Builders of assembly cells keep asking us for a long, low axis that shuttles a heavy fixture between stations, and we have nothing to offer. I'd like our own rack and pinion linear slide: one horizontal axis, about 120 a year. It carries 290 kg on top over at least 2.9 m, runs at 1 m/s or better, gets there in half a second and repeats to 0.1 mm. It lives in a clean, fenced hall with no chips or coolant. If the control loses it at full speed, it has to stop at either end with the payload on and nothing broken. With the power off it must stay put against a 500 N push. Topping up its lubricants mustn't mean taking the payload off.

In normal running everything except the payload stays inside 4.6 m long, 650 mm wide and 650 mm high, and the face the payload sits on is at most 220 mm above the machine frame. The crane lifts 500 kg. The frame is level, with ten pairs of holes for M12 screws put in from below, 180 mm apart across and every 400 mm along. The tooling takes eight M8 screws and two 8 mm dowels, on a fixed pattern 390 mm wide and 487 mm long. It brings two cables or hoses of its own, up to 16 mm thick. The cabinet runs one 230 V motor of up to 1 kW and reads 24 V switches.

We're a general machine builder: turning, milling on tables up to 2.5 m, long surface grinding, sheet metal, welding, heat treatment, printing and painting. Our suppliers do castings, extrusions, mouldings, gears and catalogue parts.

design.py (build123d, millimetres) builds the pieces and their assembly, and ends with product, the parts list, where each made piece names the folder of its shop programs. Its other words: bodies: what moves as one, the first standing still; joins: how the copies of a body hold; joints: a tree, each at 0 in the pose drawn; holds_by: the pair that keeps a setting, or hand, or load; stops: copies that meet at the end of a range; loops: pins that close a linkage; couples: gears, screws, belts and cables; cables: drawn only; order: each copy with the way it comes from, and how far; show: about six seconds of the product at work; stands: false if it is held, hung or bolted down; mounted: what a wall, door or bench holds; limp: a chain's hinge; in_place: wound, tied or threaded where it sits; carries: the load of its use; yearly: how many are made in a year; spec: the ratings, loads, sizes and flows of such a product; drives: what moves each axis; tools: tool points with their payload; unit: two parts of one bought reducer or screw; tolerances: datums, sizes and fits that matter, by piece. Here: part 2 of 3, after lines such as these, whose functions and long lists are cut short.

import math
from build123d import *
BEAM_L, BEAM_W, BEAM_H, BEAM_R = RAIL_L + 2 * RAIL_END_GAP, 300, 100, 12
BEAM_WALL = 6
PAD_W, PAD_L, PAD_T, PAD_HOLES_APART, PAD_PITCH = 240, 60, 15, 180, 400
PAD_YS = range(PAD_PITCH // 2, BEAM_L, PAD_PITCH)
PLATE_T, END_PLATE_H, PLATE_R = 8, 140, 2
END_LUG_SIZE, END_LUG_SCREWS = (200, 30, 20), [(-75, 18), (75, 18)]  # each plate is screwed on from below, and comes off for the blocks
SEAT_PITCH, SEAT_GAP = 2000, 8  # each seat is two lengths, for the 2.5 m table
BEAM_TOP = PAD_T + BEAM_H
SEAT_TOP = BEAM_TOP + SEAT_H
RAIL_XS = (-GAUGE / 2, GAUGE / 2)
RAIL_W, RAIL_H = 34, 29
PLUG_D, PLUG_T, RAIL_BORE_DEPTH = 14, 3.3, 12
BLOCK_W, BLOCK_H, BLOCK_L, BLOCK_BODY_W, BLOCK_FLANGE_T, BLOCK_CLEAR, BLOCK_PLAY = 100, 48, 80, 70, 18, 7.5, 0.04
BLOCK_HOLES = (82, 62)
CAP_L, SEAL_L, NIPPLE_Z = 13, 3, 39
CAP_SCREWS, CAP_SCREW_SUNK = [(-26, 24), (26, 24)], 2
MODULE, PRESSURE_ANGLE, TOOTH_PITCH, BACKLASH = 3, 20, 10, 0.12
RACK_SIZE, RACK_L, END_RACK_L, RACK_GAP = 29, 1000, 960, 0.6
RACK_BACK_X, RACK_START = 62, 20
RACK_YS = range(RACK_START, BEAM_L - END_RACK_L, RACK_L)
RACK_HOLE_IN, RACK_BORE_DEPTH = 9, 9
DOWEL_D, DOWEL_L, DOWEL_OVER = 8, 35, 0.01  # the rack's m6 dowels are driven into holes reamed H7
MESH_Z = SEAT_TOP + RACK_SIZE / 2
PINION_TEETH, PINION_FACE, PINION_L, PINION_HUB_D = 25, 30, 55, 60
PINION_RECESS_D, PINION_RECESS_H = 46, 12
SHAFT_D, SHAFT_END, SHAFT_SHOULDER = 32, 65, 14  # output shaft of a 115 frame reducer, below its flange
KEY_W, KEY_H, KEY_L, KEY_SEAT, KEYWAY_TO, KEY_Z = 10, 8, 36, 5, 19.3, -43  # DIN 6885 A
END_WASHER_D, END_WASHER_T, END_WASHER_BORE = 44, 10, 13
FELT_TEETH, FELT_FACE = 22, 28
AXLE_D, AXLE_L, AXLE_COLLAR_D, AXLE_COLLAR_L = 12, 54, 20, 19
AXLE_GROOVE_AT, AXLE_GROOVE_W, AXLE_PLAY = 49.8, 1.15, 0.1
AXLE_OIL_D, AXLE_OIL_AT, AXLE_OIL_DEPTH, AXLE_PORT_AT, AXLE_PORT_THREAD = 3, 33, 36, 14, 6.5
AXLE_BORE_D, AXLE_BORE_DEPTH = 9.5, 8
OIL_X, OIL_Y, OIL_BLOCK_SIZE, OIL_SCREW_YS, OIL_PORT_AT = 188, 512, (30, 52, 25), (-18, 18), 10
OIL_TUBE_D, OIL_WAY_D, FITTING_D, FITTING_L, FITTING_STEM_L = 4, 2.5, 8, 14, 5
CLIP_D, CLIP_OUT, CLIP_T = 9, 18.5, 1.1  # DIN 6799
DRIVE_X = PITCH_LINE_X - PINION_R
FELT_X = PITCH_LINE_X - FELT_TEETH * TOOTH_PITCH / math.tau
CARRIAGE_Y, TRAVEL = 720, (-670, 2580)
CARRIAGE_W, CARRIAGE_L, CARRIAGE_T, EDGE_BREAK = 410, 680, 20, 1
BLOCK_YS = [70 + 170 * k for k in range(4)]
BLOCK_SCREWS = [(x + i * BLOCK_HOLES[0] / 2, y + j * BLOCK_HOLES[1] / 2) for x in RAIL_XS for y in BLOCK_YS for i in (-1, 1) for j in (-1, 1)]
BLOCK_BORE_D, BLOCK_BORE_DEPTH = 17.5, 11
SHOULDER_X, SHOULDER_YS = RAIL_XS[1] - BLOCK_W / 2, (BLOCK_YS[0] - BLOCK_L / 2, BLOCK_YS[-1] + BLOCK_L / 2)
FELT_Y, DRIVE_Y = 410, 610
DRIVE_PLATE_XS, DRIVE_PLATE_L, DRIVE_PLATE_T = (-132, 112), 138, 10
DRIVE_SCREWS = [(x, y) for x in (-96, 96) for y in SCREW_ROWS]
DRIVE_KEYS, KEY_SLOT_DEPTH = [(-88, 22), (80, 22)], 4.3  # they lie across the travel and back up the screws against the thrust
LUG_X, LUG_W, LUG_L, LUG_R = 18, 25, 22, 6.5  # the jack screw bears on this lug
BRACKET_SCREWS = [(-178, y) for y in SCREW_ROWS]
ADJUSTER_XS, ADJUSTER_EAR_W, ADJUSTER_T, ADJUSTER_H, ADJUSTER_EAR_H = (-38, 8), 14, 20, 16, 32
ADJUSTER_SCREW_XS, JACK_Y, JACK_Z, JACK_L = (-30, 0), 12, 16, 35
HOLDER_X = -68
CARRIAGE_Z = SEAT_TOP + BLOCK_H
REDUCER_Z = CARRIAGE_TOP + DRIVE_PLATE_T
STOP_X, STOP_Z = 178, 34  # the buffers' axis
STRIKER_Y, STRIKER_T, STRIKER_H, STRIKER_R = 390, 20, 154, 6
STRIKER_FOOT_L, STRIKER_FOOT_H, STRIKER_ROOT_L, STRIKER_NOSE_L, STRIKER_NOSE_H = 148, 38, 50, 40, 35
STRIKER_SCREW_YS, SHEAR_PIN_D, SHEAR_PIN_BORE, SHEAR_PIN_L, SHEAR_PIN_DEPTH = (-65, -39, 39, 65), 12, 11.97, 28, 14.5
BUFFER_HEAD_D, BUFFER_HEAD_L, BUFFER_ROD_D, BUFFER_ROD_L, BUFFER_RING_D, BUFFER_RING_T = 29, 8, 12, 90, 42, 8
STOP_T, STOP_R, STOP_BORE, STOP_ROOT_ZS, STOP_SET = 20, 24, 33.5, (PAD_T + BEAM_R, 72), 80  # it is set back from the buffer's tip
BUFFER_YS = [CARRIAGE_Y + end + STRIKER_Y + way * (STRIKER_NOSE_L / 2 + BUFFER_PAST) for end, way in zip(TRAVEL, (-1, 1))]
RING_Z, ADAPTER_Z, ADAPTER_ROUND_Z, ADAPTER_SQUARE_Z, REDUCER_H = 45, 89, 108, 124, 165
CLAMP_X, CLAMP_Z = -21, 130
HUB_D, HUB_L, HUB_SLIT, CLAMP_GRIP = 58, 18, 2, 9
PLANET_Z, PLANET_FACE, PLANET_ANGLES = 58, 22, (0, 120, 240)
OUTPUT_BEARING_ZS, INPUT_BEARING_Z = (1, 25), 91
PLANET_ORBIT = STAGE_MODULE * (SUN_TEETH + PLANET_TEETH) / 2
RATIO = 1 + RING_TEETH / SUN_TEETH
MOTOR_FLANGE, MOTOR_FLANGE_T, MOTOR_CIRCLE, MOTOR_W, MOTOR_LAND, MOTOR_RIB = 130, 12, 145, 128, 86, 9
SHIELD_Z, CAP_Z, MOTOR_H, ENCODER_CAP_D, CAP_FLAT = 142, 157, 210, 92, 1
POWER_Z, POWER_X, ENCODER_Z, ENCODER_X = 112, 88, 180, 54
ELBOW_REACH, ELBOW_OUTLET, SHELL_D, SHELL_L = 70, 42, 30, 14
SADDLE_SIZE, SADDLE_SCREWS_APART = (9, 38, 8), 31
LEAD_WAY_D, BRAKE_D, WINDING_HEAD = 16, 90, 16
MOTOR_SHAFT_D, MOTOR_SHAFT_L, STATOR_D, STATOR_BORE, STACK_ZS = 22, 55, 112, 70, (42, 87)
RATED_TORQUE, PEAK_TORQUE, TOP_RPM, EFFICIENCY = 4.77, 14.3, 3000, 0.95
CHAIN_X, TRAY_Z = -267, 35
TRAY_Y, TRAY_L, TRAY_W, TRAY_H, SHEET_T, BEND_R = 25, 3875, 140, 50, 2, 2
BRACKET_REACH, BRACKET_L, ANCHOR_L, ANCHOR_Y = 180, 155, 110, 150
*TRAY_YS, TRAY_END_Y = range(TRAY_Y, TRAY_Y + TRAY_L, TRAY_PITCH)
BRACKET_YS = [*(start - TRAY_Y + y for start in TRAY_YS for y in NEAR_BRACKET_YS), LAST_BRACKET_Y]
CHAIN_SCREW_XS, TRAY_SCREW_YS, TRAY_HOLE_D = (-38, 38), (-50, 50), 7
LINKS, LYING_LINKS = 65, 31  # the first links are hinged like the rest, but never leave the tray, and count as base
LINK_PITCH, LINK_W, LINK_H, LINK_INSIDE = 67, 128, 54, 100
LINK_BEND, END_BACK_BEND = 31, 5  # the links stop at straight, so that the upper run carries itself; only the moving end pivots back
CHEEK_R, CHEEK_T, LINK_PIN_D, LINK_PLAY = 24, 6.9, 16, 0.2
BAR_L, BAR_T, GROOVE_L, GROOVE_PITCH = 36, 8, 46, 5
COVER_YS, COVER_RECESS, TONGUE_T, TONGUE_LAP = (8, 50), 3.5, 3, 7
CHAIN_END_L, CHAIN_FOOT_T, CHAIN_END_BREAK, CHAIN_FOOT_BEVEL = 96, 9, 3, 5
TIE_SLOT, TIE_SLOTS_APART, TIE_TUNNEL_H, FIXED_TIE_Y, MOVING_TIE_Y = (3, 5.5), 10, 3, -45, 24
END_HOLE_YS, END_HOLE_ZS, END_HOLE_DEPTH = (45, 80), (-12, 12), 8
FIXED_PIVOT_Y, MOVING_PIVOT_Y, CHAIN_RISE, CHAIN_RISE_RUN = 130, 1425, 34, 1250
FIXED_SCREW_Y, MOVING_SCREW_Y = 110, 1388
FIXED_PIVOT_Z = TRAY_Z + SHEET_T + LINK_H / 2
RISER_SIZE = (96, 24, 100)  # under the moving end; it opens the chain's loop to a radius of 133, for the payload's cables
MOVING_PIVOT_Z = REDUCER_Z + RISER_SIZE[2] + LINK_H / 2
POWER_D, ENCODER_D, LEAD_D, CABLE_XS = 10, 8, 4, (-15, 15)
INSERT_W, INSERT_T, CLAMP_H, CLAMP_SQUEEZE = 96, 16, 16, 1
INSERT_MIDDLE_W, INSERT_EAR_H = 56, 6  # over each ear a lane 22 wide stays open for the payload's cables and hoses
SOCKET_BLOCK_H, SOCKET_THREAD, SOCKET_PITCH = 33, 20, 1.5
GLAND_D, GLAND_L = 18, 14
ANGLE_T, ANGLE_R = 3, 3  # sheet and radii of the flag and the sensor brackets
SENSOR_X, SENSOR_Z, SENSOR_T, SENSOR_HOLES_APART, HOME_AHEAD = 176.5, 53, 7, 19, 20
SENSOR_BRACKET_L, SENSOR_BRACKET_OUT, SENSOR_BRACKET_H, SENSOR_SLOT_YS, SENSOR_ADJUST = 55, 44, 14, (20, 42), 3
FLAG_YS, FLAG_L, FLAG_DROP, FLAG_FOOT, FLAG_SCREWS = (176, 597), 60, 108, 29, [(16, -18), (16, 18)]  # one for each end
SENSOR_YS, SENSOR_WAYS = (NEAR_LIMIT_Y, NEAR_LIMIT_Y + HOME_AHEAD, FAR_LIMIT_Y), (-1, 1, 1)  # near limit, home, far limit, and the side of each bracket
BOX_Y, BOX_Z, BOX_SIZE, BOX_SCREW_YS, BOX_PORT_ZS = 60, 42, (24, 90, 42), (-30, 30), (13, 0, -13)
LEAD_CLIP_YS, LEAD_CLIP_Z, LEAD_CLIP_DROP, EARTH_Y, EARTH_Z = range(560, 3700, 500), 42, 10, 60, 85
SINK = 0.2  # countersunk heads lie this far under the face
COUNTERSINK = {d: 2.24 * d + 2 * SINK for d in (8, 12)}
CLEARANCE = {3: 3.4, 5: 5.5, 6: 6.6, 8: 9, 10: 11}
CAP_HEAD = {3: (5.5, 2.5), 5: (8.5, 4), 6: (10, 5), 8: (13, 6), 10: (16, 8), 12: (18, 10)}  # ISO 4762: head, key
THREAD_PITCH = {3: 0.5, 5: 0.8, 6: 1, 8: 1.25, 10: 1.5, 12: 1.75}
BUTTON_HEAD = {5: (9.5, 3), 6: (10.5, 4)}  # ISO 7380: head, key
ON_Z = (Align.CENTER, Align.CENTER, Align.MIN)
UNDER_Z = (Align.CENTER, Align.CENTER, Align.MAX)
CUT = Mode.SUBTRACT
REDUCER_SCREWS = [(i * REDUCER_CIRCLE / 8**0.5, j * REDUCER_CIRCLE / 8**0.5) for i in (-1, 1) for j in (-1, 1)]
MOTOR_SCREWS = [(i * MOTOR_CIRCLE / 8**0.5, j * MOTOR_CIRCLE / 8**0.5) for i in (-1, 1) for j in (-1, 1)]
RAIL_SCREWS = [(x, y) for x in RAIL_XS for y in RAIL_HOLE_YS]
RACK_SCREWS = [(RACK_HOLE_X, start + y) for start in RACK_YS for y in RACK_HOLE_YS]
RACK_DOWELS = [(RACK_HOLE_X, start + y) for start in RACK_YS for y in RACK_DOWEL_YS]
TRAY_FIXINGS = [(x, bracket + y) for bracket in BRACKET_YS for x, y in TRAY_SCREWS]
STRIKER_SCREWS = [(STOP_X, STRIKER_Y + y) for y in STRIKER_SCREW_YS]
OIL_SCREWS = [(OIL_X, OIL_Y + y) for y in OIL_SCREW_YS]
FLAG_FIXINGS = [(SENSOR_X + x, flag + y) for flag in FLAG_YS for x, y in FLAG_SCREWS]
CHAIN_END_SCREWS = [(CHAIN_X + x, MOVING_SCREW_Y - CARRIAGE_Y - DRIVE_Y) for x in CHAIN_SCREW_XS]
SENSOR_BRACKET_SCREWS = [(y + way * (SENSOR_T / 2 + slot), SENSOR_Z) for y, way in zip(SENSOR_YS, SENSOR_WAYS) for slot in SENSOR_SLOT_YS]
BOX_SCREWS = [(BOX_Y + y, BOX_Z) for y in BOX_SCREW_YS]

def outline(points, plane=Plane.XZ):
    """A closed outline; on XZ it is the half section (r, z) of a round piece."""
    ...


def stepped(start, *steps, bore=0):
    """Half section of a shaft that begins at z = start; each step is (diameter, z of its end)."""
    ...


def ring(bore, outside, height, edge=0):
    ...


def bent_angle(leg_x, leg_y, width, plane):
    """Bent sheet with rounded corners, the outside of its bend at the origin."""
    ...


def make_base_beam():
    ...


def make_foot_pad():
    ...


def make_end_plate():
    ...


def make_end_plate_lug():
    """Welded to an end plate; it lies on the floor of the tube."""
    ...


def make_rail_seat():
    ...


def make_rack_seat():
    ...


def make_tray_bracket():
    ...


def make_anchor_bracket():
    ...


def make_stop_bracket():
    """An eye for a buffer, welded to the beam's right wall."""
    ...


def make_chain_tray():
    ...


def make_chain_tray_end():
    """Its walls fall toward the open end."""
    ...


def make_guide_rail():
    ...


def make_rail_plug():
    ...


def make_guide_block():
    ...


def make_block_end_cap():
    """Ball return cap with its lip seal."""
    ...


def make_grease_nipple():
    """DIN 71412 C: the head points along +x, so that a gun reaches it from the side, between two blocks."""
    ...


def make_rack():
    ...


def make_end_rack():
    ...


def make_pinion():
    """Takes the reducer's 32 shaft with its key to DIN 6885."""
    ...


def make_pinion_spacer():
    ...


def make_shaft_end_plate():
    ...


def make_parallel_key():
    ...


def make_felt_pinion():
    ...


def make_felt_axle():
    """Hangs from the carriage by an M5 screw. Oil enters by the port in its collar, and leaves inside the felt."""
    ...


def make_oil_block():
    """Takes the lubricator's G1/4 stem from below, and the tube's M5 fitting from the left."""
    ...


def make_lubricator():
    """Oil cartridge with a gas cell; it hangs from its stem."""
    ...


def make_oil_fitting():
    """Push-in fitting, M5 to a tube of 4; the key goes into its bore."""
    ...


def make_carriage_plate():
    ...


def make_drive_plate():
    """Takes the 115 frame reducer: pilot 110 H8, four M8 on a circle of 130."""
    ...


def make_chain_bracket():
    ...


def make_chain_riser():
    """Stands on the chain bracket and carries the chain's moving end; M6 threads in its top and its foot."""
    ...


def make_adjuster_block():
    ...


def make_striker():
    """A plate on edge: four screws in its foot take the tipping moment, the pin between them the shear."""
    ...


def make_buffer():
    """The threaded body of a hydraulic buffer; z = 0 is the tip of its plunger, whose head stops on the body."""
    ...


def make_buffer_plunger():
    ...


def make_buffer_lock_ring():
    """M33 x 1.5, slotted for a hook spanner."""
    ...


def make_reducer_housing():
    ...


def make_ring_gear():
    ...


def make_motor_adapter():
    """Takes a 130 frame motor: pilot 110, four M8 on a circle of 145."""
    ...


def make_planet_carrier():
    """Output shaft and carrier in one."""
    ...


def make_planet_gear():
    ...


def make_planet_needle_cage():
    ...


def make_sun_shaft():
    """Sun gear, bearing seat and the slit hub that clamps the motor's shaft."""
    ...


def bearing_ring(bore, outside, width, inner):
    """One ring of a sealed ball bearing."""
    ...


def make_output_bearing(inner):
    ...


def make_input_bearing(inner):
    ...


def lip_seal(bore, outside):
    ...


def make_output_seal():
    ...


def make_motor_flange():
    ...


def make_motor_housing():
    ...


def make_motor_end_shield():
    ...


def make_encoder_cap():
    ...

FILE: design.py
def make_motor_stator():
    (low, high), bore, out = STACK_ZS, STATOR_BORE / 2, STATOR_D / 2
    with BuildPart() as stator:
        revolve(outline([(bore, low), (bore + 3, low), (bore + 3, low - WINDING_HEAD), (out - 4, low - WINDING_HEAD), (out - 4, low), (out, low),
                         (out, high), (out - 4, high), (out - 4, high + WINDING_HEAD), (bore + 3, high + WINDING_HEAD), (bore + 3, high), (bore, high)]), Axis.Z)
    return stator.part


def make_motor_rotor():
    with BuildPart() as rotor:
        revolve(stepped(-MOTOR_SHAFT_L, (MOTOR_SHAFT_D, -7), (25, 19), (30, STACK_ZS[0]), (STATOR_BORE - 1.4, STACK_ZS[1]),
                        (25, SHIELD_Z), (20, CAP_Z + 3), (9, CAP_Z + 21)), Axis.Z)
        chamfer(rotor.edges().filter_by(GeomType.CIRCLE).sort_by(Axis.Z)[0], 1)
    return rotor.part


def make_motor_brake():
    """Coil body, sprung armature and counter plate, round the disc."""
    with BuildPart() as brake:
        revolve(stepped(107, (BRAKE_D, SHIELD_Z), bore=44), Axis.Z)
        revolve(stepped(110.8, (78, 116.2)), Axis.Z, mode=CUT)
    return brake.part


def make_brake_disc():
    return ring(25, 74, 5)


def make_encoder_disc():
    with BuildPart() as disc:
        revolve(stepped(CAP_Z + 10, (18, CAP_Z + 19), (46, CAP_Z + 20), bore=9), Axis.Z)
    return disc.part


def make_encoder_board():
    with BuildPart() as board:
        with BuildSketch(Plane.XY.offset(CAP_Z + 23)):
            Circle(38)
            with PolarLocations(ENCODER_CAP_D / 2, 4, 45):
                Circle(14, mode=CUT)
        extrude(amount=1.6)
        with Locations((-18, 0, CAP_Z + 24), (0, 14, CAP_Z + 24)):  # reading head and line driver
            Box(10, 8, 3, align=ON_Z)
        with Locations((24, 0, CAP_Z + 24)):  # header
            Box(6, 18, 7, align=ON_Z)
    return board.part


def make_front_bearing(inner):
    return bearing_ring(25, 52, 15, inner)  # 6205


def make_rear_bearing(inner):
    return bearing_ring(20, 47, 14, inner)  # 6204


def make_motor_seal():
    return lip_seal(25, 42)


def make_elbow_plug():
    """Size 20 circular plug along +x from its receptacle's boss; the cable leaves toward -y."""
    with BuildPart() as plug:  # solid, without its contacts
        with BuildLine() as way:
            FilletPolyline((24, 0), (ELBOW_REACH, 0), (ELBOW_REACH, -ELBOW_OUTLET + 2), radius=20)
        with BuildSketch(Plane.YZ.offset(24)):
            Circle(12)
        sweep(path=way.line)
        with BuildSketch(Plane.YZ.offset(4)):  # fluted coupling nut
            Circle(18.5)
            with PolarLocations(19.5, 12):
                Circle(2, mode=CUT)
        extrude(amount=20)
        with BuildSketch(Plane.YZ.offset(24)):  # backshell nut
            Circle(16)
        extrude(amount=14)
        with BuildSketch(Plane.YZ.offset(29)):  # its waist
            Circle(17)
            Circle(14.5, mode=CUT)
        extrude(amount=3, mode=CUT)
        with BuildSketch(Plane.YZ):
            Circle(SHELL_D / 2)
        extrude(amount=SHELL_L, mode=CUT)
        with Locations(Pos(ELBOW_REACH, -ELBOW_OUTLET) * Rot(90, 0, 0)):  # cable grip
            Cylinder(13.5, 12, align=UNDER_Z)
            Box(*SADDLE_SIZE, align=UNDER_Z)  # the ears of its saddle, each with a screw head
            with Locations(*(Pos(SADDLE_SIZE[0] / 2, side * SADDLE_SCREWS_APART / 2, -SADDLE_SIZE[2] / 2) * Rot(0, 90, 0) for side in (-1, 1))):
                Cylinder(2.5, 2.5, align=ON_Z)
            Hole(POWER_D / 2 + 0.5, 8)
    return plug.part


# ---------------------------------------------------------------- energy chain

def chain_side(start, end, eye, pin):
    """Both side plates of a link, from y = start to end; +z is the inside of the bend.
    A jointed end has faces that stop the bend both ways, and a cheek with an eye or a pin."""
    top, inside, outside = LINK_H / 2, LINK_INSIDE / 2, LINK_W / 2
    bend, back = (top * math.tan(math.radians(angle)) for angle in (LINK_BEND / 2, 0 if pin else END_BACK_BEND))
    near = [(start + bend, top), (start, 0), (start + back, -top)] if eye else [(start + CHAIN_END_BREAK, top), (start, top - CHAIN_END_BREAK), (start, -top)]
    far = [(end, -top), (end, 0), (end - bend, top)] if pin else [(end - CHAIN_END_BREAK, -top), (end, CHAIN_END_BREAK - top), (end, top)]
    with BuildPart() as sides:
        extrude(outline(near + far, Plane.YZ.offset(inside)), outside - inside, dir=(1, 0, 0))
        for y, x, way in [(start, outside, -90)] * eye + [(end, inside, 90)] * pin:
            with Locations(Pos(x, y) * Rot(0, way, 0)):
                Cylinder(CHEEK_R, CHEEK_T, align=ON_Z)
                with Locations((0, 0, CHEEK_T)):
                    Cylinder(CHEEK_R + 2 * LINK_PLAY, 2 * CHEEK_T, align=ON_Z, mode=CUT)
                if x == inside:
                    Cylinder(LINK_PIN_D / 2 - LINK_PLAY / 2, CHEEK_T + 5, align=ON_Z)
                else:
                    Hole(LINK_PIN_D / 2)
        if eye != pin:  # an end piece can also be fixed through its sides, from above or from the front
            middle, outward = (inside + outside) / 2, 1 if eye else -1
            with Locations(*((middle, outward * y) for y in END_HOLE_YS)):
                Hole(CLEARANCE[5] / 2)
            with Locations(*(Pos(middle, outward * CHAIN_END_L, z) * Rot(-90 * outward, 0, 0) for z in END_HOLE_ZS)):
                Hole(CLEARANCE[5] / 2, END_HOLE_DEPTH)
        mirror(about=Plane.YZ)
    return sides.part


def make_chain_crossbar():
    """Snap-in bar with a ribbed grip and a slot at each latch; its outer face is z = 0."""
    with BuildPart() as bar:
        Box(LINK_INSIDE, BAR_L, BAR_T, align=UNDER_Z)
        chamfer(bar.edges().filter_by(Axis.X).group_by(Axis.Z)[-1], 3.5)
        with GridLocations(0, GROOVE_PITCH, 1, 5):
            Box(GROOVE_L, 2, 3, mode=CUT)
        with GridLocations(LINK_INSIDE - 20, 12, 2, 2):
            Box(5, 4, 6, mode=CUT)
    return bar.part


def make_chain_link():
    with BuildPart() as link:
        add(chain_side(0, LINK_PITCH, eye=True, pin=True))
        add(Pos(0, LINK_PITCH / 2, LINK_H / 2) * make_chain_crossbar())  # it snaps out to lay the cables, and is drawn in one with the link
        (start, end), outer = COVER_YS, COVER_RECESS - LINK_H / 2
        with BuildSketch(Plane.YZ) as cover:  # the outside of the bend is closed: a cover, and a tongue up to the next
            with Locations((start, outer)):
                Rectangle(end - start, BAR_T, align=Align.MIN)
            chamfer(cover.vertices(), 2.5)
            with Locations((LINK_PITCH + TONGUE_LAP, outer + COVER_RECESS)):
                Rectangle(LINK_PITCH / 2, TONGUE_T, align=(Align.MAX, Align.MIN))
        extrude(amount=LINK_INSIDE / 2, both=True)
    return link.part


def tie_eyes(y):
    """The room for a cable tie in each outer lane of an end piece's foot: two slots, joined underneath."""
    with BuildPart() as room:
        with Locations(*((x, y) for x in CHAIN_SCREW_XS)):
            Box(TIE_SLOTS_APART, TIE_SLOT[1], TIE_TUNNEL_H, align=ON_Z)
            with GridLocations(TIE_SLOTS_APART, 0, 2, 1):
                Box(*TIE_SLOT, CHAIN_FOOT_T, align=ON_Z)
    return room.part


def make_chain_fixed_end():
    with BuildPart() as end:
        add(chain_side(-CHAIN_END_L, 0, eye=False, pin=True))
        with BuildSketch(Plane.YZ) as foot:  # its lip is bevelled
            with Locations((-LINK_PITCH / 2, (CHAIN_FOOT_T - LINK_H) / 2)):
                Rectangle(BAR_L + 10, CHAIN_FOOT_T)
            chamfer(foot.vertices().group_by(Axis.X)[0].sort_by(Axis.Y)[-1], CHAIN_FOOT_BEVEL)
        extrude(amount=LINK_INSIDE / 2, both=True)
        add(Pos(0, 0, -LINK_H / 2) * tie_eyes(FIXED_TIE_Y), mode=CUT)
        with Locations((0, TONGUE_LAP, 2 * COVER_RECESS - LINK_H / 2)):
            Box(LINK_INSIDE, LINK_PITCH / 2, CHAIN_FOOT_T - 2 * COVER_RECESS, align=(Align.CENTER, Align.MAX, Align.MIN))
        with Locations(*((x, FIXED_SCREW_Y - FIXED_PIVOT_Y) for x in CHAIN_SCREW_XS)):
            Hole(CLEARANCE[6] / 2)
    return end.part


def make_chain_moving_end():
    with BuildPart() as end:
        add(chain_side(0, CHAIN_END_L, eye=True, pin=False))
        with Locations((0, LINK_PITCH / 2, LINK_H / 2)):
            Box(LINK_INSIDE, BAR_L - 6, CHAIN_FOOT_T, align=UNDER_Z)
        add(Pos(0, 0, LINK_H / 2) * Rot(0, 180, 0) * tie_eyes(MOVING_TIE_Y), mode=CUT)
        with Locations(*((x, MOVING_PIVOT_Y - MOVING_SCREW_Y) for x in CHAIN_SCREW_XS)):
            Hole(CLEARANCE[6] / 2)
    return end.part


def chain_pivots(travel):
    """(y, z) of every pivot: along the tray, round the bend, and down the cambered upper run to the carriage."""
    end = MOVING_PIVOT_Y + travel

    def point(u, bend_y):
        run = max(bend_y - end, 1)
        rise = CHAIN_RISE * min(run / CHAIN_RISE_RUN, 1) ** 2
        r = (MOVING_PIVOT_Z + rise - FIXED_PIVOT_Z) / 2
        u -= bend_y - FIXED_PIVOT_Y
        if u < 0:
            return bend_y + u, FIXED_PIVOT_Z
        if u < math.pi * r:
            return bend_y + r * math.sin(u / r), FIXED_PIVOT_Z + r - r * math.cos(u / r)
        t = min((u - math.pi * r) / run, 1)
        return bend_y - u + math.pi * r, MOVING_PIVOT_Z + rise * (1 - t**2)

    bend_y = (LINKS * LINK_PITCH + FIXED_PIVOT_Y + end) / 2
    for _ in range(12):
        pivots, u = [point(0, bend_y)], 0
        for _ in range(LINKS):
            for _ in range(10):
                u += LINK_PITCH - math.dist(point(u, bend_y), pivots[-1])
            pivots.append(point(u, bend_y))
        bend_y -= (pivots[-1][0] - end) / 2
    return pivots


def chain_headings(travel):
    pivots = chain_pivots(travel)
    return [math.degrees(math.atan2(b[1] - a[1], b[0] - a[0])) % 360 for a, b in zip(pivots, pivots[1:])]


def chain_bends(travel):
    headings = chain_headings(travel)
    return [b - a for a, b in zip([0, *headings], headings)]


# ---------------------------------------------------------------- wiring and sensors

def eared_block(height):
    """It stands in the middle of a chain end; the end's two screws go through its low ears."""
    with BuildPart() as block:
        Box(INSERT_W, INSERT_T, INSERT_EAR_H, align=ON_Z)
        Box(INSERT_MIDDLE_W, INSERT_T, height, align=ON_Z)
        with Locations(*((x, 0) for x in CHAIN_SCREW_XS)):
            Hole(CLEARANCE[6] / 2)
    return block.part


def make_socket_block():
    with BuildPart() as block:
        add(eared_block(SOCKET_BLOCK_H))
        with Locations(*(Pos(x, 0, SOCKET_BLOCK_H / 2) * Rot(90, 0, 0) for x in CABLE_XS)):  # M20 x 1.5
            Hole(SOCKET_THREAD / 2)
    return block.part


def make_panel_socket():
    """M23 socket, keyed, with an M20 x 1.5 stem and a cable gland toward -z."""
    with BuildPart() as socket:
        revolve(stepped(-INSERT_T - GLAND_L, (GLAND_D, -INSERT_T), (SOCKET_THREAD, 0), (23, 20)), Axis.Z)
        with BuildSketch():
            RegularPolygon(12, 6, major_radius=False)
        extrude(amount=5)
        with BuildSketch(Plane.XY.offset(20)):
            Circle(9.5)
            with Locations((0, 9.5)):
                Rectangle(2, 3, mode=CUT)
        extrude(amount=-10, mode=CUT)
    return socket.part


def make_cable_clamp():
    with BuildPart() as clamp:
        add(eared_block(CLAMP_H))
        with BuildSketch(Plane.XZ):
            for x, d in zip(CABLE_XS, (POWER_D, ENCODER_D)):
                with Locations((x, -CLAMP_SQUEEZE)):
                    SlotOverall(2 * d, d, rotation=90)
        extrude(amount=INSERT_T, both=True, mode=CUT)
    return clamp.part


def p_clip(loop, drop, width):
    """A band with its screw hole at the origin and its loop (along z, along y) at y = -drop."""
    with BuildPart() as clip:
        with BuildSketch(Plane.YZ):
            with Locations((6, 0)):
                Rectangle(drop + 6, 1, align=(Align.MAX, Align.MIN))
            with Locations((-drop, 1 + loop[0] / 2)):
                RectangleRounded(loop[1] + 2, loop[0] + 2, loop[1] / 2 + 0.8)
                RectangleRounded(loop[1], loop[0], loop[1] / 2 - 0.2, mode=CUT)
        extrude(amount=width / 2, both=True)
        Hole(CLEARANCE[5] / 2)
    return clip.part


def make_cable_holder():
    return p_clip((26, POWER_D + 1), 37, 12)  # a stand-off tie mount and its tie, drawn as one band


def make_lead_clip():
    return p_clip((LEAD_D + 1, LEAD_D + 1), LEAD_CLIP_DROP, 10)


def make_sensor_flag():
    with BuildPart() as flag:
        add(bent_angle(FLAG_FOOT, FLAG_DROP, FLAG_L, Plane((-ANGLE_T / 2, 0, 0), x_dir=(1, 0, 0), z_dir=(0, 1, 0))))
        with Locations(*FLAG_SCREWS):
            Hole(CLEARANCE[5] / 2)
    return flag.part


def make_sensor_bracket():
    """The slots in its foot set the switching point; those in its arm centre the sensor on the flag."""
    with BuildPart() as bracket:
        add(bent_angle(SENSOR_BRACKET_OUT, SENSOR_BRACKET_L, SENSOR_BRACKET_H, Plane.XY))
        with BuildSketch(Plane.YZ):
            with Locations(*((y, 0) for y in SENSOR_SLOT_YS)):
                SlotCenterToCenter(2 * SENSOR_ADJUST, CLEARANCE[5])
        with BuildSketch(Plane.XZ):
            with Locations((SENSOR_X - BEAM_W / 2, 0)), GridLocations(SENSOR_HOLES_APART, 0, 2, 1):
                SlotCenterToCenter(2 * SENSOR_ADJUST, CLEARANCE[3])
        extrude(amount=ANGLE_T, both=True, mode=CUT)
    return bracket.part


def make_slot_sensor():
    with BuildPart() as sensor:
        side = [(12.7, -4), (12.7, 4), (6.7, 4), (6.7, 19), (2.5, 19), (2.5, 9)]
        extrude(outline([*side, *((-x, z) for x, z in reversed(side))]), SENSOR_T / 2, both=True)
        Box(12, SENSOR_T, 8, align=UNDER_Z)
        with Locations(Rot(90, 0, 0)), GridLocations(SENSOR_HOLES_APART, 0, 2, 1):
            Hole(CLEARANCE[3] / 2)
    return sensor.part


def make_sensor_box():
    """Three keyed M8 sockets toward +y, one M12 plug toward -y."""
    depth, length, _ = BOX_SIZE
    with BuildPart() as box:
        Box(*BOX_SIZE, align=(Align.MIN, Align.CENTER, Align.CENTER))
        fillet(box.edges().filter_by(Axis.X), 2)
        with Locations(*(Pos(depth / 2, length / 2, z) * Rot(-90, 0, 0) for z in BOX_PORT_ZS)):
            Cylinder(5, 24, align=ON_Z)
        with Locations(Pos(depth / 2, -length / 2) * Rot(90, 0, 0)):
            Cylinder(6, 14, align=ON_Z)
        with Locations(*(Pos(depth, y) * Rot(0, 90, 0) for y in BOX_SCREW_YS)):
            CounterBoreHole(CLEARANCE[5] / 2, 5.5, depth - 4)
    return box.part


def make_earth_lug():
    with BuildPart() as lug:
        with BuildSketch():
            Circle(5.5)
            Rectangle(6.3, 18, align=(Align.CENTER, Align.MAX))
        extrude(amount=1)
        Hole(CLEARANCE[5] / 2)
    return lug.part


# ---------------------------------------------------------------- standard parts

def make_cap_screw(d, length):
    head, key = CAP_HEAD[d]
    with BuildPart() as screw:
        revolve(stepped(-length, (d, 0), (head, d)), Axis.Z)
        with BuildSketch(Plane.XY.offset(d)):
            RegularPolygon(key / 2, 6, major_radius=False)
        extrude(amount=-0.55 * d, mode=CUT)
    return screw.part


def make_countersunk_screw(d, length):
    """ISO 10642."""
    head = COUNTERSINK[d] / 2 - SINK
    with BuildPart() as screw:
        revolve(outline([(0, 0), (head, 0), (d / 2, d / 2 - head), (d / 2, -length), (0, -length)]), Axis.Z)
        with BuildSketch():
            RegularPolygon({8: 5, 12: 8}[d] / 2, 6, major_radius=False)
        extrude(amount=-0.4 * d, mode=CUT)
    return screw.part


def make_sensor_nut():
    """ISO 10511 M3."""
    with BuildPart() as nut:
        with BuildSketch():
            RegularPolygon(5.5 / 2, 6, major_radius=False)
        extrude(amount=2.4)
        Cylinder(5 / 2, 4, align=ON_Z)
        Hole(3 / 2)
    return nut.part


def make_earth_washer():
    return ring(5.3, 10, 0.6)  # its teeth are drawn flat


def make_button_screw(d, length):
    """ISO 7380."""
    head, key = BUTTON_HEAD[d]
    r, h = head / 2, 0.55 * d
    with BuildPart() as screw:
        revolve(outline([(0, -length), (d / 2, -length), (d / 2, 0), (r, 0), (r, 0.15 * h), (0.9 * r, 0.4 * h), (0.4 * r, h), (0, h)]), Axis.Z)
        with BuildSketch(Plane.XY.offset(h)):
            RegularPolygon(key / 2, 6, major_radius=False)
        extrude(amount=-0.4 * d, mode=CUT)
    return screw.part


def make_jack_screw():
    """ISO 4017 M6, threaded up to its head."""
    with BuildPart() as screw:
        Cylinder(6 / 2, JACK_L, align=UNDER_Z)
        with BuildSketch():
            RegularPolygon(5, 6, major_radius=False)
        extrude(amount=4)
    return screw.part


def make_lock_nut():
    """ISO 4032 M6."""
    with BuildPart() as nut:
        with BuildSketch():
            RegularPolygon(5, 6, major_radius=False)
            Circle(3, mode=CUT)
        extrude(amount=5.2)
    return nut.part


def make_washer(d):
    """ISO 7089."""
    return ring(*{8: (8.4, 16, 1.6), 12: (13, 24, 2.5)}[d])


def make_rack_dowel():
    with BuildPart() as dowel:
        Cylinder((DOWEL_D + DOWEL_OVER) / 2, DOWEL_L, align=ON_Z)
        chamfer(dowel.edges().filter_by(GeomType.CIRCLE), 0.8)
        with Locations((0, 0, DOWEL_L)):  # M5, for the puller
            Hole(5 / 2, 12)
    return dowel.part


def make_striker_pin():
    """ISO 2338."""
    with BuildPart() as pin:
        Cylinder(SHEAR_PIN_D / 2, SHEAR_PIN_L, align=ON_Z)
        chamfer(pin.edges().filter_by(GeomType.CIRCLE), 1.2)
    return pin.part


def make_e_clip():
    with BuildPart() as clip:
        with BuildSketch():
            Circle(CLIP_OUT / 2)
            Circle(CLIP_D / 2, mode=CUT)
            Rectangle(CLIP_OUT, 0.85 * CLIP_D, align=(Align.MIN, Align.CENTER), mode=CUT)
        extrude(amount=CLIP_T)
    return clip.part


# ---------------------------------------------------------------- assembly

DOWN, NEAR, FAR, LEFT, RIGHT = Rot(180, 0, 0), Rot(90, 0, 0), Rot(-90, 0, 0), Rot(0, -90, 0), Rot(0, 90, 0)  # where a piece's +z points
CARRIAGE = Pos(0, CARRIAGE_Y, CARRIAGE_Z)
FAR_EDGE = CARRIAGE * Pos(0, CARRIAGE_L, CARRIAGE_T / 2)
DECK = CARRIAGE * Pos(0, DRIVE_Y, CARRIAGE_T)
REDUCER = DECK * Pos(DRIVE_X, 0, DRIVE_PLATE_T)
MOTOR = REDUCER * Pos(0, 0, REDUCER_H)
PINION = Pos(DRIVE_X, CARRIAGE_Y + DRIVE_Y, SEAT_TOP)
AXLE = CARRIAGE * Pos(FELT_X, FELT_Y)
PLANETS = [REDUCER * Rot(0, 0, angle) * Pos(PLANET_ORBIT, 0, PLANET_Z) for angle in PLANET_ANGLES]
BLOCKS = [Pos(x, CARRIAGE_Y + y, SEAT_TOP) for x in RAIL_XS for y in BLOCK_YS]
BLOCK_ENDS = [place * Rot(0, 0, turn) * Pos(0, BLOCK_L / 2) for place in BLOCKS for turn in (0, 180)]
FIXED_END = Pos(CHAIN_X, FIXED_PIVOT_Y, FIXED_PIVOT_Z)
MOVING_END = Pos(CHAIN_X, MOVING_PIVOT_Y, MOVING_PIVOT_Z) * DOWN
CHAIN = [Pos(CHAIN_X, *pivot) * Rot(heading, 0, 0) for pivot, heading in zip(chain_pivots(0), chain_headings(0))]
SOCKET_BLOCK = Pos(CHAIN_X, FIXED_SCREW_Y, TRAY_Z + SHEET_T + CHAIN_FOOT_T)
CHAIN_RISER = Pos(CHAIN_X, MOVING_SCREW_Y, REDUCER_Z)
CABLE_CLAMP = CHAIN_RISER * Pos(0, 0, RISER_SIZE[2] + CHAIN_FOOT_T)
WALL = Pos(BEAM_W / 2, 0, 0)
BEAM_ENDS = [Pos(0, y, PAD_T) * Rot(0, 0, turn) for y, turn in ((0, 0), (BEAM_L, 180))]
STRIKER = CARRIAGE * Pos(STOP_X, STRIKER_Y)
BUFFERS = [Pos(STOP_X, y, STOP_Z) * way for y, way in zip(BUFFER_YS, (FAR, NEAR))]
STOP_YS = [y + way * (STOP_SET + STOP_T / 2) for y, way in zip(BUFFER_YS, (-1, 1))]
OIL_BLOCK = CARRIAGE * Pos(OIL_X, OIL_Y)
OIL_FITTINGS = [AXLE * Pos(0, AXLE_COLLAR_D / 2, -AXLE_PORT_AT) * FAR, OIL_BLOCK * Pos(-OIL_BLOCK_SIZE[0] / 2, 0, -OIL_PORT_AT) * LEFT]
SENSORS = [Pos(SENSOR_X, y, SENSOR_Z) * Rot(180 * (way < 0), 0, 0) for y, way in zip(SENSOR_YS, SENSOR_WAYS)]
SENSOR_HOLES = [place * Pos(side * SENSOR_HOLES_APART / 2, 0) for place in SENSORS for side in (-1, 1)]

if __name__ == "__main__":
    foot_pad, rail_seat, rack_seat, tray_bracket = make_foot_pad(), make_rail_seat(), make_rack_seat(), make_tray_bracket()
    end_plate, end_lug, chain_tray = make_end_plate(), make_end_plate_lug(), make_chain_tray()
    guide_rail, rail_plug, guide_block, end_cap, nipple = make_guide_rail(), make_rail_plug(), make_guide_block(), make_block_end_cap(), make_grease_nipple()
    long_rack, dowel, key, planet, needle_cage = make_rack(), make_rack_dowel(), make_parallel_key(), make_planet_gear(), make_planet_needle_cage()
    stop_bracket, buffer, plunger, lock_ring = make_stop_bracket(), make_buffer(), make_buffer_plunger(), make_buffer_lock_ring()
    link, crossbar, elbow, socket = make_chain_link(), make_chain_crossbar(), make_elbow_plug(), make_panel_socket()
    sensor, sensor_bracket, flag, lead_clip, fitting = make_slot_sensor(), make_sensor_bracket(), make_sensor_flag(), make_lead_clip(), make_oil_fitting()
    m3x16, m3x20, m5x20, m6x30, m6x35 = (make_cap_screw(*size) for size in ((3, 16), (3, 20), (5, 20), (6, 30), (6, 35)))
    m8x25, m8x30, m8x50, m10x25 = (make_cap_screw(*size) for size in ((8, 25), (8, 30), (8, 50), (10, 25)))
    sunk_m8x20, sunk_m12x30 = (make_countersunk_screw(*size) for size in ((8, 20), (12, 30)))
    m5x10, m6x10, m6x20, m6x25 = (make_button_screw(*size) for size in ((5, 10), (6, 10), (6, 20), (6, 25)))
    washer, m3_nut = make_washer(8), make_sensor_nut()
    assembly = Compound(children=[
        Pos(0, 0, PAD_T) * make_base_beam(),  # Base beam-1
        *[Pos(0, y) * foot_pad for y in PAD_YS],  # Foot pad
        *[end * Pos(0, 0, END_PLATE_H / 2) * NEAR * end_plate for end in BEAM_ENDS],  # End plate
        *[end * Pos(0, 0, BEAM_WALL) * end_lug for end in BEAM_ENDS],  # End plate lug
        *[end * Pos(x, y) * DOWN * m8x25 for end in BEAM_ENDS for x, y in END_LUG_SCREWS],  # Lug screw
        *[Pos(RAIL_XS[0], y, BEAM_TOP) * rail_seat for y in (0, SEAT_PITCH)],  # Rail seat
        *[Pos(0, y, BEAM_TOP) * rack_seat for y in (0, SEAT_PITCH)],  # Rack seat
        *[Pos(CHAIN_X, y, TRAY_Z - PLATE_T) * tray_bracket for y in BRACKET_YS],  # Tray bracket
        Pos(CHAIN_X, ANCHOR_Y, TRAY_Z - PLATE_T) * make_anchor_bracket(),  # Anchor bracket-1
        *[Pos(CHAIN_X, y, TRAY_Z) * chain_tray for y in TRAY_YS],  # Chain tray
        Pos(CHAIN_X, TRAY_END_Y, TRAY_Z) * make_chain_tray_end(),  # Chain tray end-1
        *[Pos(CHAIN_X + x, y, TRAY_Z + SHEET_T) * m6x10 for x, y in TRAY_FIXINGS],  # Tray screw
        *[Pos(STOP_X, y + STOP_T / 2, STOP_Z) * NEAR * stop_bracket for y in STOP_YS],  # Stop bracket
        *[place * buffer for place in BUFFERS],  # Buffer
        *[place * plunger for place in BUFFERS],  # Buffer plunger
        *[place * Pos(0, 0, -STOP_SET - z) * lock_ring for place in BUFFERS for z in (0, STOP_T + BUFFER_RING_T)],  # Buffer lock ring

        *[Pos(x, 0, SEAT_TOP) * guide_rail for x in RAIL_XS],  # Guide rail
        *[Pos(x, y, SEAT_TOP + RAIL_H - RAIL_BORE_DEPTH) * m8x25 for x, y in RAIL_SCREWS],  # Rail screw
        *[Pos(x, y, SEAT_TOP + RAIL_H) * rail_plug for x, y in RAIL_SCREWS],  # Rail plug
        *[place * guide_block for place in BLOCKS],  # Guide block
        *[place * end_cap for place in BLOCK_ENDS],  # Block end cap
        *[place * Pos(x, CAP_L + SEAL_L - CAP_SCREW_SUNK, z) * FAR * m3x20 for place in BLOCK_ENDS for x, z in CAP_SCREWS],  # End cap screw
        *[place * Pos(0, CAP_L + SEAL_L, NIPPLE_Z) * FAR * Rot(0, 0, 180 * (place.position.X < 0)) * nipple for place in BLOCK_ENDS[::2]],  # Grease nipple
        *[Pos(RACK_BACK_X, y, SEAT_TOP) * long_rack for y in RACK_YS[:-1]],  # Rack
        Pos(RACK_BACK_X, RACK_YS[-1], SEAT_TOP) * make_end_rack(),  # End rack-1
        *[Pos(x, y, SEAT_TOP + RACK_SIZE - RACK_BORE_DEPTH) * m8x30 for x, y in RACK_SCREWS],  # Rack screw
        *[Pos(x, y, BEAM_TOP) * dowel for x, y in RACK_DOWELS],  # Rack dowel

        CARRIAGE * make_carriage_plate(),  # Carriage plate-1
        *[CARRIAGE * Pos(x, y, CARRIAGE_T - BLOCK_BORE_DEPTH) * m10x25 for x, y in BLOCK_SCREWS],  # Block screw
        STRIKER * make_striker(),  # Striker-1
        STRIKER * Pos(0, 0, -SHEAR_PIN_L / 2) * make_striker_pin(),  # Striker pin-1
        *[CARRIAGE * Pos(x, y, -STRIKER_FOOT_H) * DOWN * m8x50 for x, y in STRIKER_SCREWS],  # Striker screw
        AXLE * make_felt_axle(),  # Felt axle-1
        AXLE * Pos(0, 0, CARRIAGE_T - AXLE_BORE_DEPTH) * m5x20,  # Axle screw-1
        AXLE * Pos(0, 0, MESH_Z - FELT_FACE / 2 - CARRIAGE_Z) * make_felt_pinion(),  # Felt pinion-1
        AXLE * Pos(0, 0, -AXLE_GROOVE_AT) * make_washer(12),  # Axle washer-1
        AXLE * Pos(0, 0, -AXLE_GROOVE_AT - CLIP_T) * make_e_clip(),  # Axle clip-1
        OIL_BLOCK * make_oil_block(),  # Oil block-1
        *[CARRIAGE * Pos(x, y, -OIL_BLOCK_SIZE[2]) * DOWN * m6x35 for x, y in OIL_SCREWS],  # Oil block screw
        OIL_BLOCK * Pos(0, 0, -OIL_BLOCK_SIZE[2]) * make_lubricator(),  # Lubricator-1
        *[place * fitting for place in OIL_FITTINGS],  # Oil fitting

        *[DECK * Pos(x, y, -KEY_H / 2) * LEFT * key for x, y in DRIVE_KEYS],  # Drive plate key
        DECK * make_drive_plate(),  # Drive plate-1
        *[DECK * Pos(x, y, DRIVE_PLATE_T) * washer for x, y in DRIVE_SCREWS + BRACKET_SCREWS],  # Plate washer
        *[DECK * Pos(x, y, DRIVE_PLATE_T + 1.6) * m8x30 for x, y in DRIVE_SCREWS + BRACKET_SCREWS],  # Plate screw
        DECK * make_chain_bracket(),  # Chain bracket-1
        CHAIN_RISER * make_chain_riser(),  # Chain riser-1
        *[DECK * Pos(x, y) * DOWN * m6x20 for x, y in CHAIN_END_SCREWS],  # Riser screw
        FAR_EDGE * make_adjuster_block(),  # Adjuster block-1
        *[FAR_EDGE * Pos(x, ADJUSTER_T) * FAR * m6x30 for x in ADJUSTER_SCREW_XS],  # Adjuster screw
        FAR_EDGE * Pos(LUG_X - JACK_L, JACK_Y, JACK_Z) * LEFT * make_jack_screw(),  # Jack screw-1
        FAR_EDGE * Pos(ADJUSTER_XS[1] - ADJUSTER_EAR_W, JACK_Y, JACK_Z) * LEFT * make_lock_nut(),  # Jack lock nut-1

        PINION * make_pinion(),  # Pinion-1
        PINION * Pos(0, 0, PINION_L) * make_pinion_spacer(),  # Pinion spacer-1
        PINION * Pos(0, 0, PINION_RECESS_H) * DOWN * make_shaft_end_plate(),  # Shaft end plate-1
        PINION * Pos(0, 0, PINION_RECESS_H - END_WASHER_T + SINK) * DOWN * sunk_m12x30,  # Pinion screw, thread lock-1
        REDUCER * Pos(SHAFT_D / 2 - KEY_SEAT, 0, KEY_Z) * key,  # Parallel key-1
        REDUCER * make_reducer_housing(),  # Reducer housing-1
        REDUCER * Pos(0, 0, RING_Z) * make_ring_gear(),  # Ring gear-1
        REDUCER * make_motor_adapter(),  # Motor adapter-1
        REDUCER * make_planet_carrier(),  # Planet carrier-1
        *[place * planet for place in PLANETS],  # Planet gear
        *[place * needle_cage for place in PLANETS],  # Planet needle cage
        REDUCER * make_sun_shaft(),  # Sun shaft-1
        REDUCER * Pos(CLAMP_X, -CLAMP_GRIP, CLAMP_Z) * NEAR * m8x25,  # Hub screw-1
        *[REDUCER * Pos(0, 0, z) * make_output_bearing(False) for z in OUTPUT_BEARING_ZS],  # Output bearing outer ring
        *[REDUCER * Pos(0, 0, z) * make_output_bearing(True) for z in OUTPUT_BEARING_ZS],  # Output bearing inner ring
        REDUCER * Pos(0, 0, INPUT_BEARING_Z) * make_input_bearing(False),  # Input bearing outer ring-1
        REDUCER * Pos(0, 0, INPUT_BEARING_Z) * make_input_bearing(True),  # Input bearing inner ring-1
        REDUCER * Pos(0, 0, -7) * make_output_seal(),  # Output seal-1
        *[REDUCER * Pos(x, y, SINK - DRIVE_PLATE_T) * DOWN * sunk_m8x20 for x, y in REDUCER_SCREWS],  # Reducer screw

        MOTOR * make_motor_flange(),  # Motor flange-1
        MOTOR * make_motor_housing(),  # Motor housing-1
        MOTOR * make_motor_end_shield(),  # Motor end shield-1
        MOTOR * make_encoder_cap(),  # Encoder cap-1
        MOTOR * make_motor_stator(),  # Motor stator-1
        MOTOR * make_motor_rotor(),  # Motor rotor-1
        MOTOR * make_motor_brake(),  # Motor brake-1
        MOTOR * Pos(0, 0, 111) * make_brake_disc(),  # Brake disc-1
        MOTOR * make_encoder_disc(),  # Encoder disc-1
        MOTOR * make_encoder_board(),  # Encoder board-1
        MOTOR * Pos(0, 0, 4) * make_front_bearing(False),  # Front bearing outer ring-1
        MOTOR * Pos(0, 0, 4) * make_front_bearing(True),  # Front bearing inner ring-1
        MOTOR * Pos(0, 0, SHIELD_Z) * make_rear_bearing(False),  # Rear bearing outer ring-1
        MOTOR * Pos(0, 0, SHIELD_Z) * make_rear_bearing(True),  # Rear bearing inner ring-1
        MOTOR * Pos(0, 0, -5) * make_motor_seal(),  # Motor seal-1
        *[MOTOR * Pos(x, y, MOTOR_FLANGE_T) * m8x25 for x, y in MOTOR_SCREWS],  # Motor screw
        MOTOR * Pos(POWER_X, 0, POWER_Z) * elbow,  # Power plug-1
        MOTOR * Pos(ENCODER_X, 0, ENCODER_Z) * elbow,  # Encoder plug-1

        FIXED_END * make_chain_fixed_end(),  # Chain fixed end-1
        *[place * link for place in CHAIN],  # Chain link
        MOVING_END * make_chain_moving_end(),  # Chain moving end-1
        *[end * Pos(0, -LINK_PITCH / 2, LINK_H / 2) * crossbar for end in (FIXED_END, MOVING_END * DOWN)],  # Chain crossbar
        SOCKET_BLOCK * make_socket_block(),  # Socket block-1
        SOCKET_BLOCK * Pos(CABLE_XS[0], -INSERT_T / 2, SOCKET_BLOCK_H / 2) * NEAR * socket,  # Power socket-1
        SOCKET_BLOCK * Pos(CABLE_XS[1], -INSERT_T / 2, SOCKET_BLOCK_H / 2) * NEAR * socket,  # Encoder socket-1
        *[SOCKET_BLOCK * Pos(x, 0, INSERT_EAR_H) * m6x25 for x in CHAIN_SCREW_XS],  # Anchor screw
        CABLE_CLAMP * make_cable_clamp(),  # Cable clamp-1
        *[CABLE_CLAMP * Pos(x, 0, INSERT_EAR_H) * m6x25 for x in CHAIN_SCREW_XS],  # Chain end screw
        FAR_EDGE * Pos(HOLDER_X, 0) * FAR * make_cable_holder(),  # Cable holder-1
        FAR_EDGE * Pos(HOLDER_X, 1) * FAR * m5x10,  # Holder screw-1

        *[CARRIAGE * Pos(SENSOR_X, y) * flag for y in FLAG_YS],  # Sensor flag
        *[CARRIAGE * Pos(x, y, -ANGLE_T) * DOWN * m5x10 for x, y in FLAG_FIXINGS],  # Flag screw, thread lock
        *[place * Pos(BEAM_W / 2 - SENSOR_X, SENSOR_T / 2) * sensor_bracket for place in SENSORS],  # Sensor bracket
        *[WALL * Pos(ANGLE_T, y, z) * RIGHT * m5x10 for y, z in SENSOR_BRACKET_SCREWS],  # Bracket screw
        *[Pos(SENSOR_X, y, SENSOR_Z) * sensor for y in SENSOR_YS],  # Slot sensor
        *[place * Pos(0, -SENSOR_T / 2) * NEAR * m3x16 for place in SENSOR_HOLES],  # Sensor screw
        *[place * Pos(0, SENSOR_T / 2 + ANGLE_T) * FAR * m3_nut for place in SENSOR_HOLES],  # Sensor nut
        WALL * Pos(0, BOX_Y, BOX_Z) * make_sensor_box(),  # Sensor box-1
        *[WALL * Pos(4, y, z) * RIGHT * m5x10 for y, z in BOX_SCREWS],  # Box screw
        *[WALL * Pos(0, y, LEAD_CLIP_Z) * RIGHT * Rot(0, 0, 90) * lead_clip for y in LEAD_CLIP_YS],  # Lead clip
        *[WALL * Pos(1, y, LEAD_CLIP_Z) * RIGHT * m5x10 for y in LEAD_CLIP_YS],  # Clip screw
        WALL * Pos(0, EARTH_Y, EARTH_Z) * RIGHT * make_earth_lug(),  # Earth lug-1
        WALL * Pos(1, EARTH_Y, EARTH_Z) * RIGHT * make_earth_washer(),  # Earth washer-1
        WALL * Pos(1.6, EARTH_Y, EARTH_Z) * RIGHT * m5x10,  # Earth screw-1
    ])


# ---------------------------------------------------------------- product

def copies(name, count=1, first=1):
    return [f"{name}-{k}" for k in range(first, first + count)]


def ones(*names):
    return [f"{name}-1" for name in names]


def at(place, x=0, y=0, z=0):
    return [round(v, 4) for v in (place * Pos(x, y, z)).position]


def made(material, finish, *names):
    return {name: {"folder": name.lower().replace(" ", "_"), "material": material, "finish": finish} for name in names}


def standard(size, *names, finish="blackened steel"):
    return {name: {"bought": size, "finish": finish} for name in names}


def bought(unit, material, finish, grams, threads=()):
    return {"bought": unit, "material": material, "finish": finish, "grams": grams, **({"threads": threads} if threads else {})}


def thread(male, d, start, end, pitch=None):
    return {"male": male, "d": d, "pitch": pitch or THREAD_PITCH[d], "from": list(start), "to": list(end)}


def put(names, way, travel):
    return {"put": names, "from": way, "travel": travel}


GREEN, LIME, BLACK = "#00a84e paint", "#9bd32c paint", "#1c1c1e paint"
S235, S355, ALUMINIUM = "mild steel S235", "structural steel S355", "aluminium 6061-T6"
BEARING_STEEL, GEAR_STEEL, BOLT_STEEL = "bearing steel 100Cr6", "case-hardening steel 16MnCr5", "bolt steel 23MnB4"
GUIDE = "profile rail guide size 35: rail HGR35 x 4000 with four ball blocks HGW35CC"
GROUND_RACK = "helical rack, module 3, right hand, 29 x 29 x {}, drilled, teeth induction hardened to 50 HRC and ground, quality 6"
GROUND_PINION = "helical pinion, module 3, 25 teeth, left hand, bore 32 H6 with keyway, teeth induction hardened to 54 HRC and ground, quality 6"
GEARBOX = "planetary reducer, 115 frame, 10:1, 160 N m, 5 arcmin"
SERVO = "AC servo motor 230 V 1000 W, 130 frame, 4.77 N m, 3000 rpm at most (rated at 2000), with 17 bit absolute encoder and 24 V brake 10 N m"
ENERGY_CHAIN = "energy chain 35 x 100, pitch 67, R125, self-supporting, with a fixed and a pivoting end piece"
ABSORBER = "hydraulic safety shock absorber M33 x 1.5, stroke 50, 620 J, with return spring and end stop"
PARALLEL_KEY = "parallel key DIN 6885 A 10 x 8 x 36"
UP_Z, DOWN_Z, PLUS_X, MINUS_X, PLUS_Y, MINUS_Y = [0, 0, 1], [0, 0, -1], [1, 0, 0], [-1, 0, 0], [0, 1, 0], [0, -1, 0]

LEAD = PINION_TEETH * TOOTH_PITCH
NEWTONS_PER_NM = RATIO * EFFICIENCY * math.tau / LEAD * 1000
PAYLOAD_KG, BUFFER_NEWTONS = 290, 12900
MOVING_LINKS = range(LYING_LINKS + 1, LINKS + 1)
WELDED = [*copies("Foot pad", len(PAD_YS)), *copies("Stop bracket", 2), *copies("Rail seat", 2), *copies("Rack seat", 2),
          *copies("Tray bracket", len(BRACKET_YS)), "Anchor bracket-1"]
RACKS = [*copies("Rack", len(RACK_YS) - 1), "End rack-1"]
RUNNERS = [[copy for name, count in (("Guide block", 4), ("Block end cap", 8), ("End cap screw", 16), ("Grease nipple", 4))
            for copy in copies(name, count, 1 + count * side)] for side in (0, 1)]
REDUCER_CASE = [*ones("Reducer housing", "Ring gear", "Motor adapter", "Input bearing outer ring", "Output seal"), *copies("Output bearing outer ring", 2)]
REDUCER_OUTPUT = ["Planet carrier-1", *copies("Output bearing inner ring", 2)]
REDUCER_INPUT = ones("Sun shaft", "Hub screw", "Input bearing inner ring")
MOTOR_CASE = ones("Motor flange", "Motor housing", "Motor end shield", "Encoder cap", "Motor stator", "Motor brake", "Encoder board",
                  "Front bearing outer ring", "Rear bearing outer ring", "Motor seal")
MOTOR_ROTOR = ones("Motor rotor", "Brake disc", "Encoder disc", "Front bearing inner ring", "Rear bearing inner ring")


def link_body(k):
    return f"link {k}" if k in MOVING_LINKS else "base"


def rail_fixings(name):
    """Two steps: first those that lie open, then the others with the blocks pushed along."""
    covered = [CARRIAGE_Y - PLUG_D < y < CARRIAGE_Y + CARRIAGE_L for _, y in RAIL_SCREWS]
    first, second = ([copy for copy, under in zip(copies(name, len(covered)), covered) if under == turn] for turn in (False, True))
    return [put(first, UP_Z, 45), {**put(second, UP_Z, 45), "aside": {copy: [0, CARRIAGE_L + 40, 0] for side in RUNNERS for copy in side}}]


def motor_cable(d, x, plug, lane_x, lane_y, r):
    """From its socket through the chain and the clamp, back over the chain bracket, and behind the drive up to its plug."""
    side, turn_y, z = CHAIN_X + x, CARRIAGE_Y + DRIVE_Y - 12, REDUCER_Z + 17
    turn_r, (out_x, out_y, out_z) = (lane_x - side) / 2, at(plug, ELBOW_REACH, -ELBOW_OUTLET)
    through = [["base", at(SOCKET_BLOCK, x, INSERT_T / 2 + GLAND_L, SOCKET_BLOCK_H / 2), PLUS_Y]]
    through += [[link_body(k), at(place, x, LINK_PITCH / 2)] for k, place in enumerate(CHAIN, 1) if k % 10 == 2 or LYING_LINKS - 2 < k]
    through += [["carriage", *point] for point in (
        (at(CABLE_CLAMP, x, INSERT_T / 2, d / 2), MINUS_Y), (at(CABLE_CLAMP, x, -INSERT_T, d / 2), MINUS_Y), ([side, turn_y, z + 0.9 * RISER_SIZE[2]], [0, -1, -0.25]),
        ([side + turn_r, turn_y - turn_r, z + 0.46 * RISER_SIZE[2]], [1, 0, -0.6]), ([lane_x, turn_y, z + 5], [0, 1, -0.2]), ([lane_x, lane_y - 50, z], PLUS_Y),
        ([lane_x + 50, lane_y, z], PLUS_X), ([HOLDER_X + 12, lane_y, z], PLUS_X), ([10, lane_y, z + 50], [0.3, 0, 1]),
        ([out_x - 70, lane_y - 8, out_z - 2 * r - 35], [0.6, -0.2, 0.7]), ([out_x, out_y + 10, out_z - 2 * r], MINUS_Y),
        ([out_x, out_y - r, out_z - r], UP_Z), ([out_x, out_y, out_z], PLUS_Y), ([out_x, out_y + 8, out_z], PLUS_Y))]
    return {"d": d, "finish": "black rubber", "through": through}


def motor_leads():
    """Inside the motor: three phases to the winding head, a pair to the brake's coil, and the encoder's harness to its header."""
    pins, wall, head = POWER_X + SHELL_L, STATOR_D / 2 + 1, STACK_ZS[1] + WINDING_HEAD
    leads = [*((2.4, [(pins, y, POWER_Z - 1), (wall, y, POWER_Z - 1), (wall - 8, y, head)], DOWN_Z) for y in (-4, 0, 4)),
             *((1.8, [(pins, y, POWER_Z + 5), (wall, y, POWER_Z + 5), (BRAKE_D / 2, y, POWER_Z + 8)], MINUS_X) for y in (-2, 2)),
             (4, [(ENCODER_X + SHELL_L, 0, ENCODER_Z), (ENCODER_CAP_D / 2 - 4, 0, ENCODER_Z + 5), (27, 0, ENCODER_Z + 5)], MINUS_X)]
    return [{"d": d, "finish": "grey plastic", "through": [["carriage", at(MOTOR, *point), way] for point, way in zip(points, (MINUS_X, MINUS_X, last))]}
            for d, points, last in leads]


def sensor_lead(y, port_z, sag):
    """Down from its sensor to the box; the far one runs in the wall's clips, and under both stop brackets."""
    port, wall_x = at(WALL, BOX_SIZE[0] / 2, BOX_Y + BOX_SIZE[1] / 2 + 24, BOX_Z + port_z), BEAM_W / 2 + 3.5
    way = [*((clip, LEAD_CLIP_Z - LEAD_CLIP_DROP) for clip in LEAD_CLIP_YS), *((stop, PAD_T + 2) for stop in STOP_YS)]
    along = [["base", [wall_x, place, z], MINUS_Y] for place, z in sorted(way, reverse=True) if place < y]
    drop = ["base", [SENSOR_X, y - sag, SENSOR_Z - 8 - sag], MINUS_Y]
    return {"d": LEAD_D, "finish": "black rubber",
            "through": [["base", [SENSOR_X, y, SENSOR_Z - 8], DOWN_Z], drop, *along, ["base", port, MINUS_Y]]}


def oil_tube():
    """Polyamide tube 4 x 2.5, from the felt axle over the rack and between two blocks to the oil block."""
    start, end = (at(place, z=FITTING_L) for place in OIL_FITTINGS)
    return {"d": OIL_TUBE_D, "finish": "white plastic",
            "through": [["carriage", start, PLUS_Y], ["carriage", [SHOULDER_X, *end[1:]], PLUS_X], ["carriage", end, PLUS_X]]}


def run(start, end):
    count, rest = round(abs(end - start) / 50), chain_bends(0)
    for k in range(1, count + 1):
        travel = start + (end - start) * k / count
        bends = chain_bends(travel)
        yield {"move": {"travel": travel, **{f"chain {n}": round(bends[n - 1] - rest[n - 1], 5) for n in MOVING_LINKS}},
               "seconds": 0.12 if k in (1, count) else 0.04, "steady": True}


product = {
    "name": "Rack and pinion linear slide",
    "yearly": 120,
    "pieces": {
        **made(S235, GREEN, "Base beam", "Foot pad", "Tray bracket", "Anchor bracket", "End plate lug"),
        **made(S355, GREEN, "End plate", "Rail seat", "Rack seat", "Striker", "Stop bracket"),
        **made("steel DC01", GREEN, "Chain tray", "Chain tray end"),
        **made(S355, "zinc steel", "Sensor flag", "Sensor bracket"),
        **made("steel C45", "blackened steel", "Pinion spacer", "Shaft end plate", "Felt axle", "Adjuster block"),
        **made(S355, LIME, "Carriage plate", "Drive plate", "Chain bracket"),
        **made(ALUMINIUM, "#1e1e20 anodised aluminium", "Socket block", "Cable clamp", "Oil block", "Chain riser"),

        "Guide rail": bought(GUIDE, BEARING_STEEL, "#332d2a steel", 25200),
        "Guide block": bought(GUIDE, BEARING_STEEL, "steel", 1480,
                              [thread(False, 10, (x, y, BLOCK_H), (x, y, BLOCK_H - BLOCK_FLANGE_T))
                               for x in (-BLOCK_HOLES[0] / 2, BLOCK_HOLES[0] / 2) for y in (-BLOCK_HOLES[1] / 2, BLOCK_HOLES[1] / 2)]
                              + [thread(False, 3, (x, end * BLOCK_L / 2, z), (x, end * (BLOCK_L / 2 - 8), z)) for x, z in CAP_SCREWS for end in (-1, 1)]),
        "Block end cap": bought(GUIDE, "acetal (POM)", "black plastic", 36, [thread(False, 6, (0, CAP_L + SEAL_L, NIPPLE_Z), (0, 8, NIPPLE_Z), 0.75)]),
        "End cap screw": bought(GUIDE, BOLT_STEEL, "blackened steel", 1.4, [thread(True, 3, (0, 0, 0), (0, 0, -20))]),
        "Grease nipple": bought(GUIDE, "free-cutting steel 11SMnPb30", "zinc steel", 10, [thread(True, 6, (0, 0, 0), (0, 0, -7), 0.75)]),
        "Rail plug": bought("rail hole plug C8", "acetal (POM)", "#2f9a70 plastic", 0.7),
        "Rack": bought(GROUND_RACK.format(RACK_L), "steel C45", "#26221f phosphated steel", 5690),
        "End rack": bought(GROUND_RACK.format(END_RACK_L), "steel C45", "#26221f phosphated steel", 5450),
        "Pinion": bought(GROUND_PINION, "alloy steel 42CrMo4", "blackened steel", 1260),
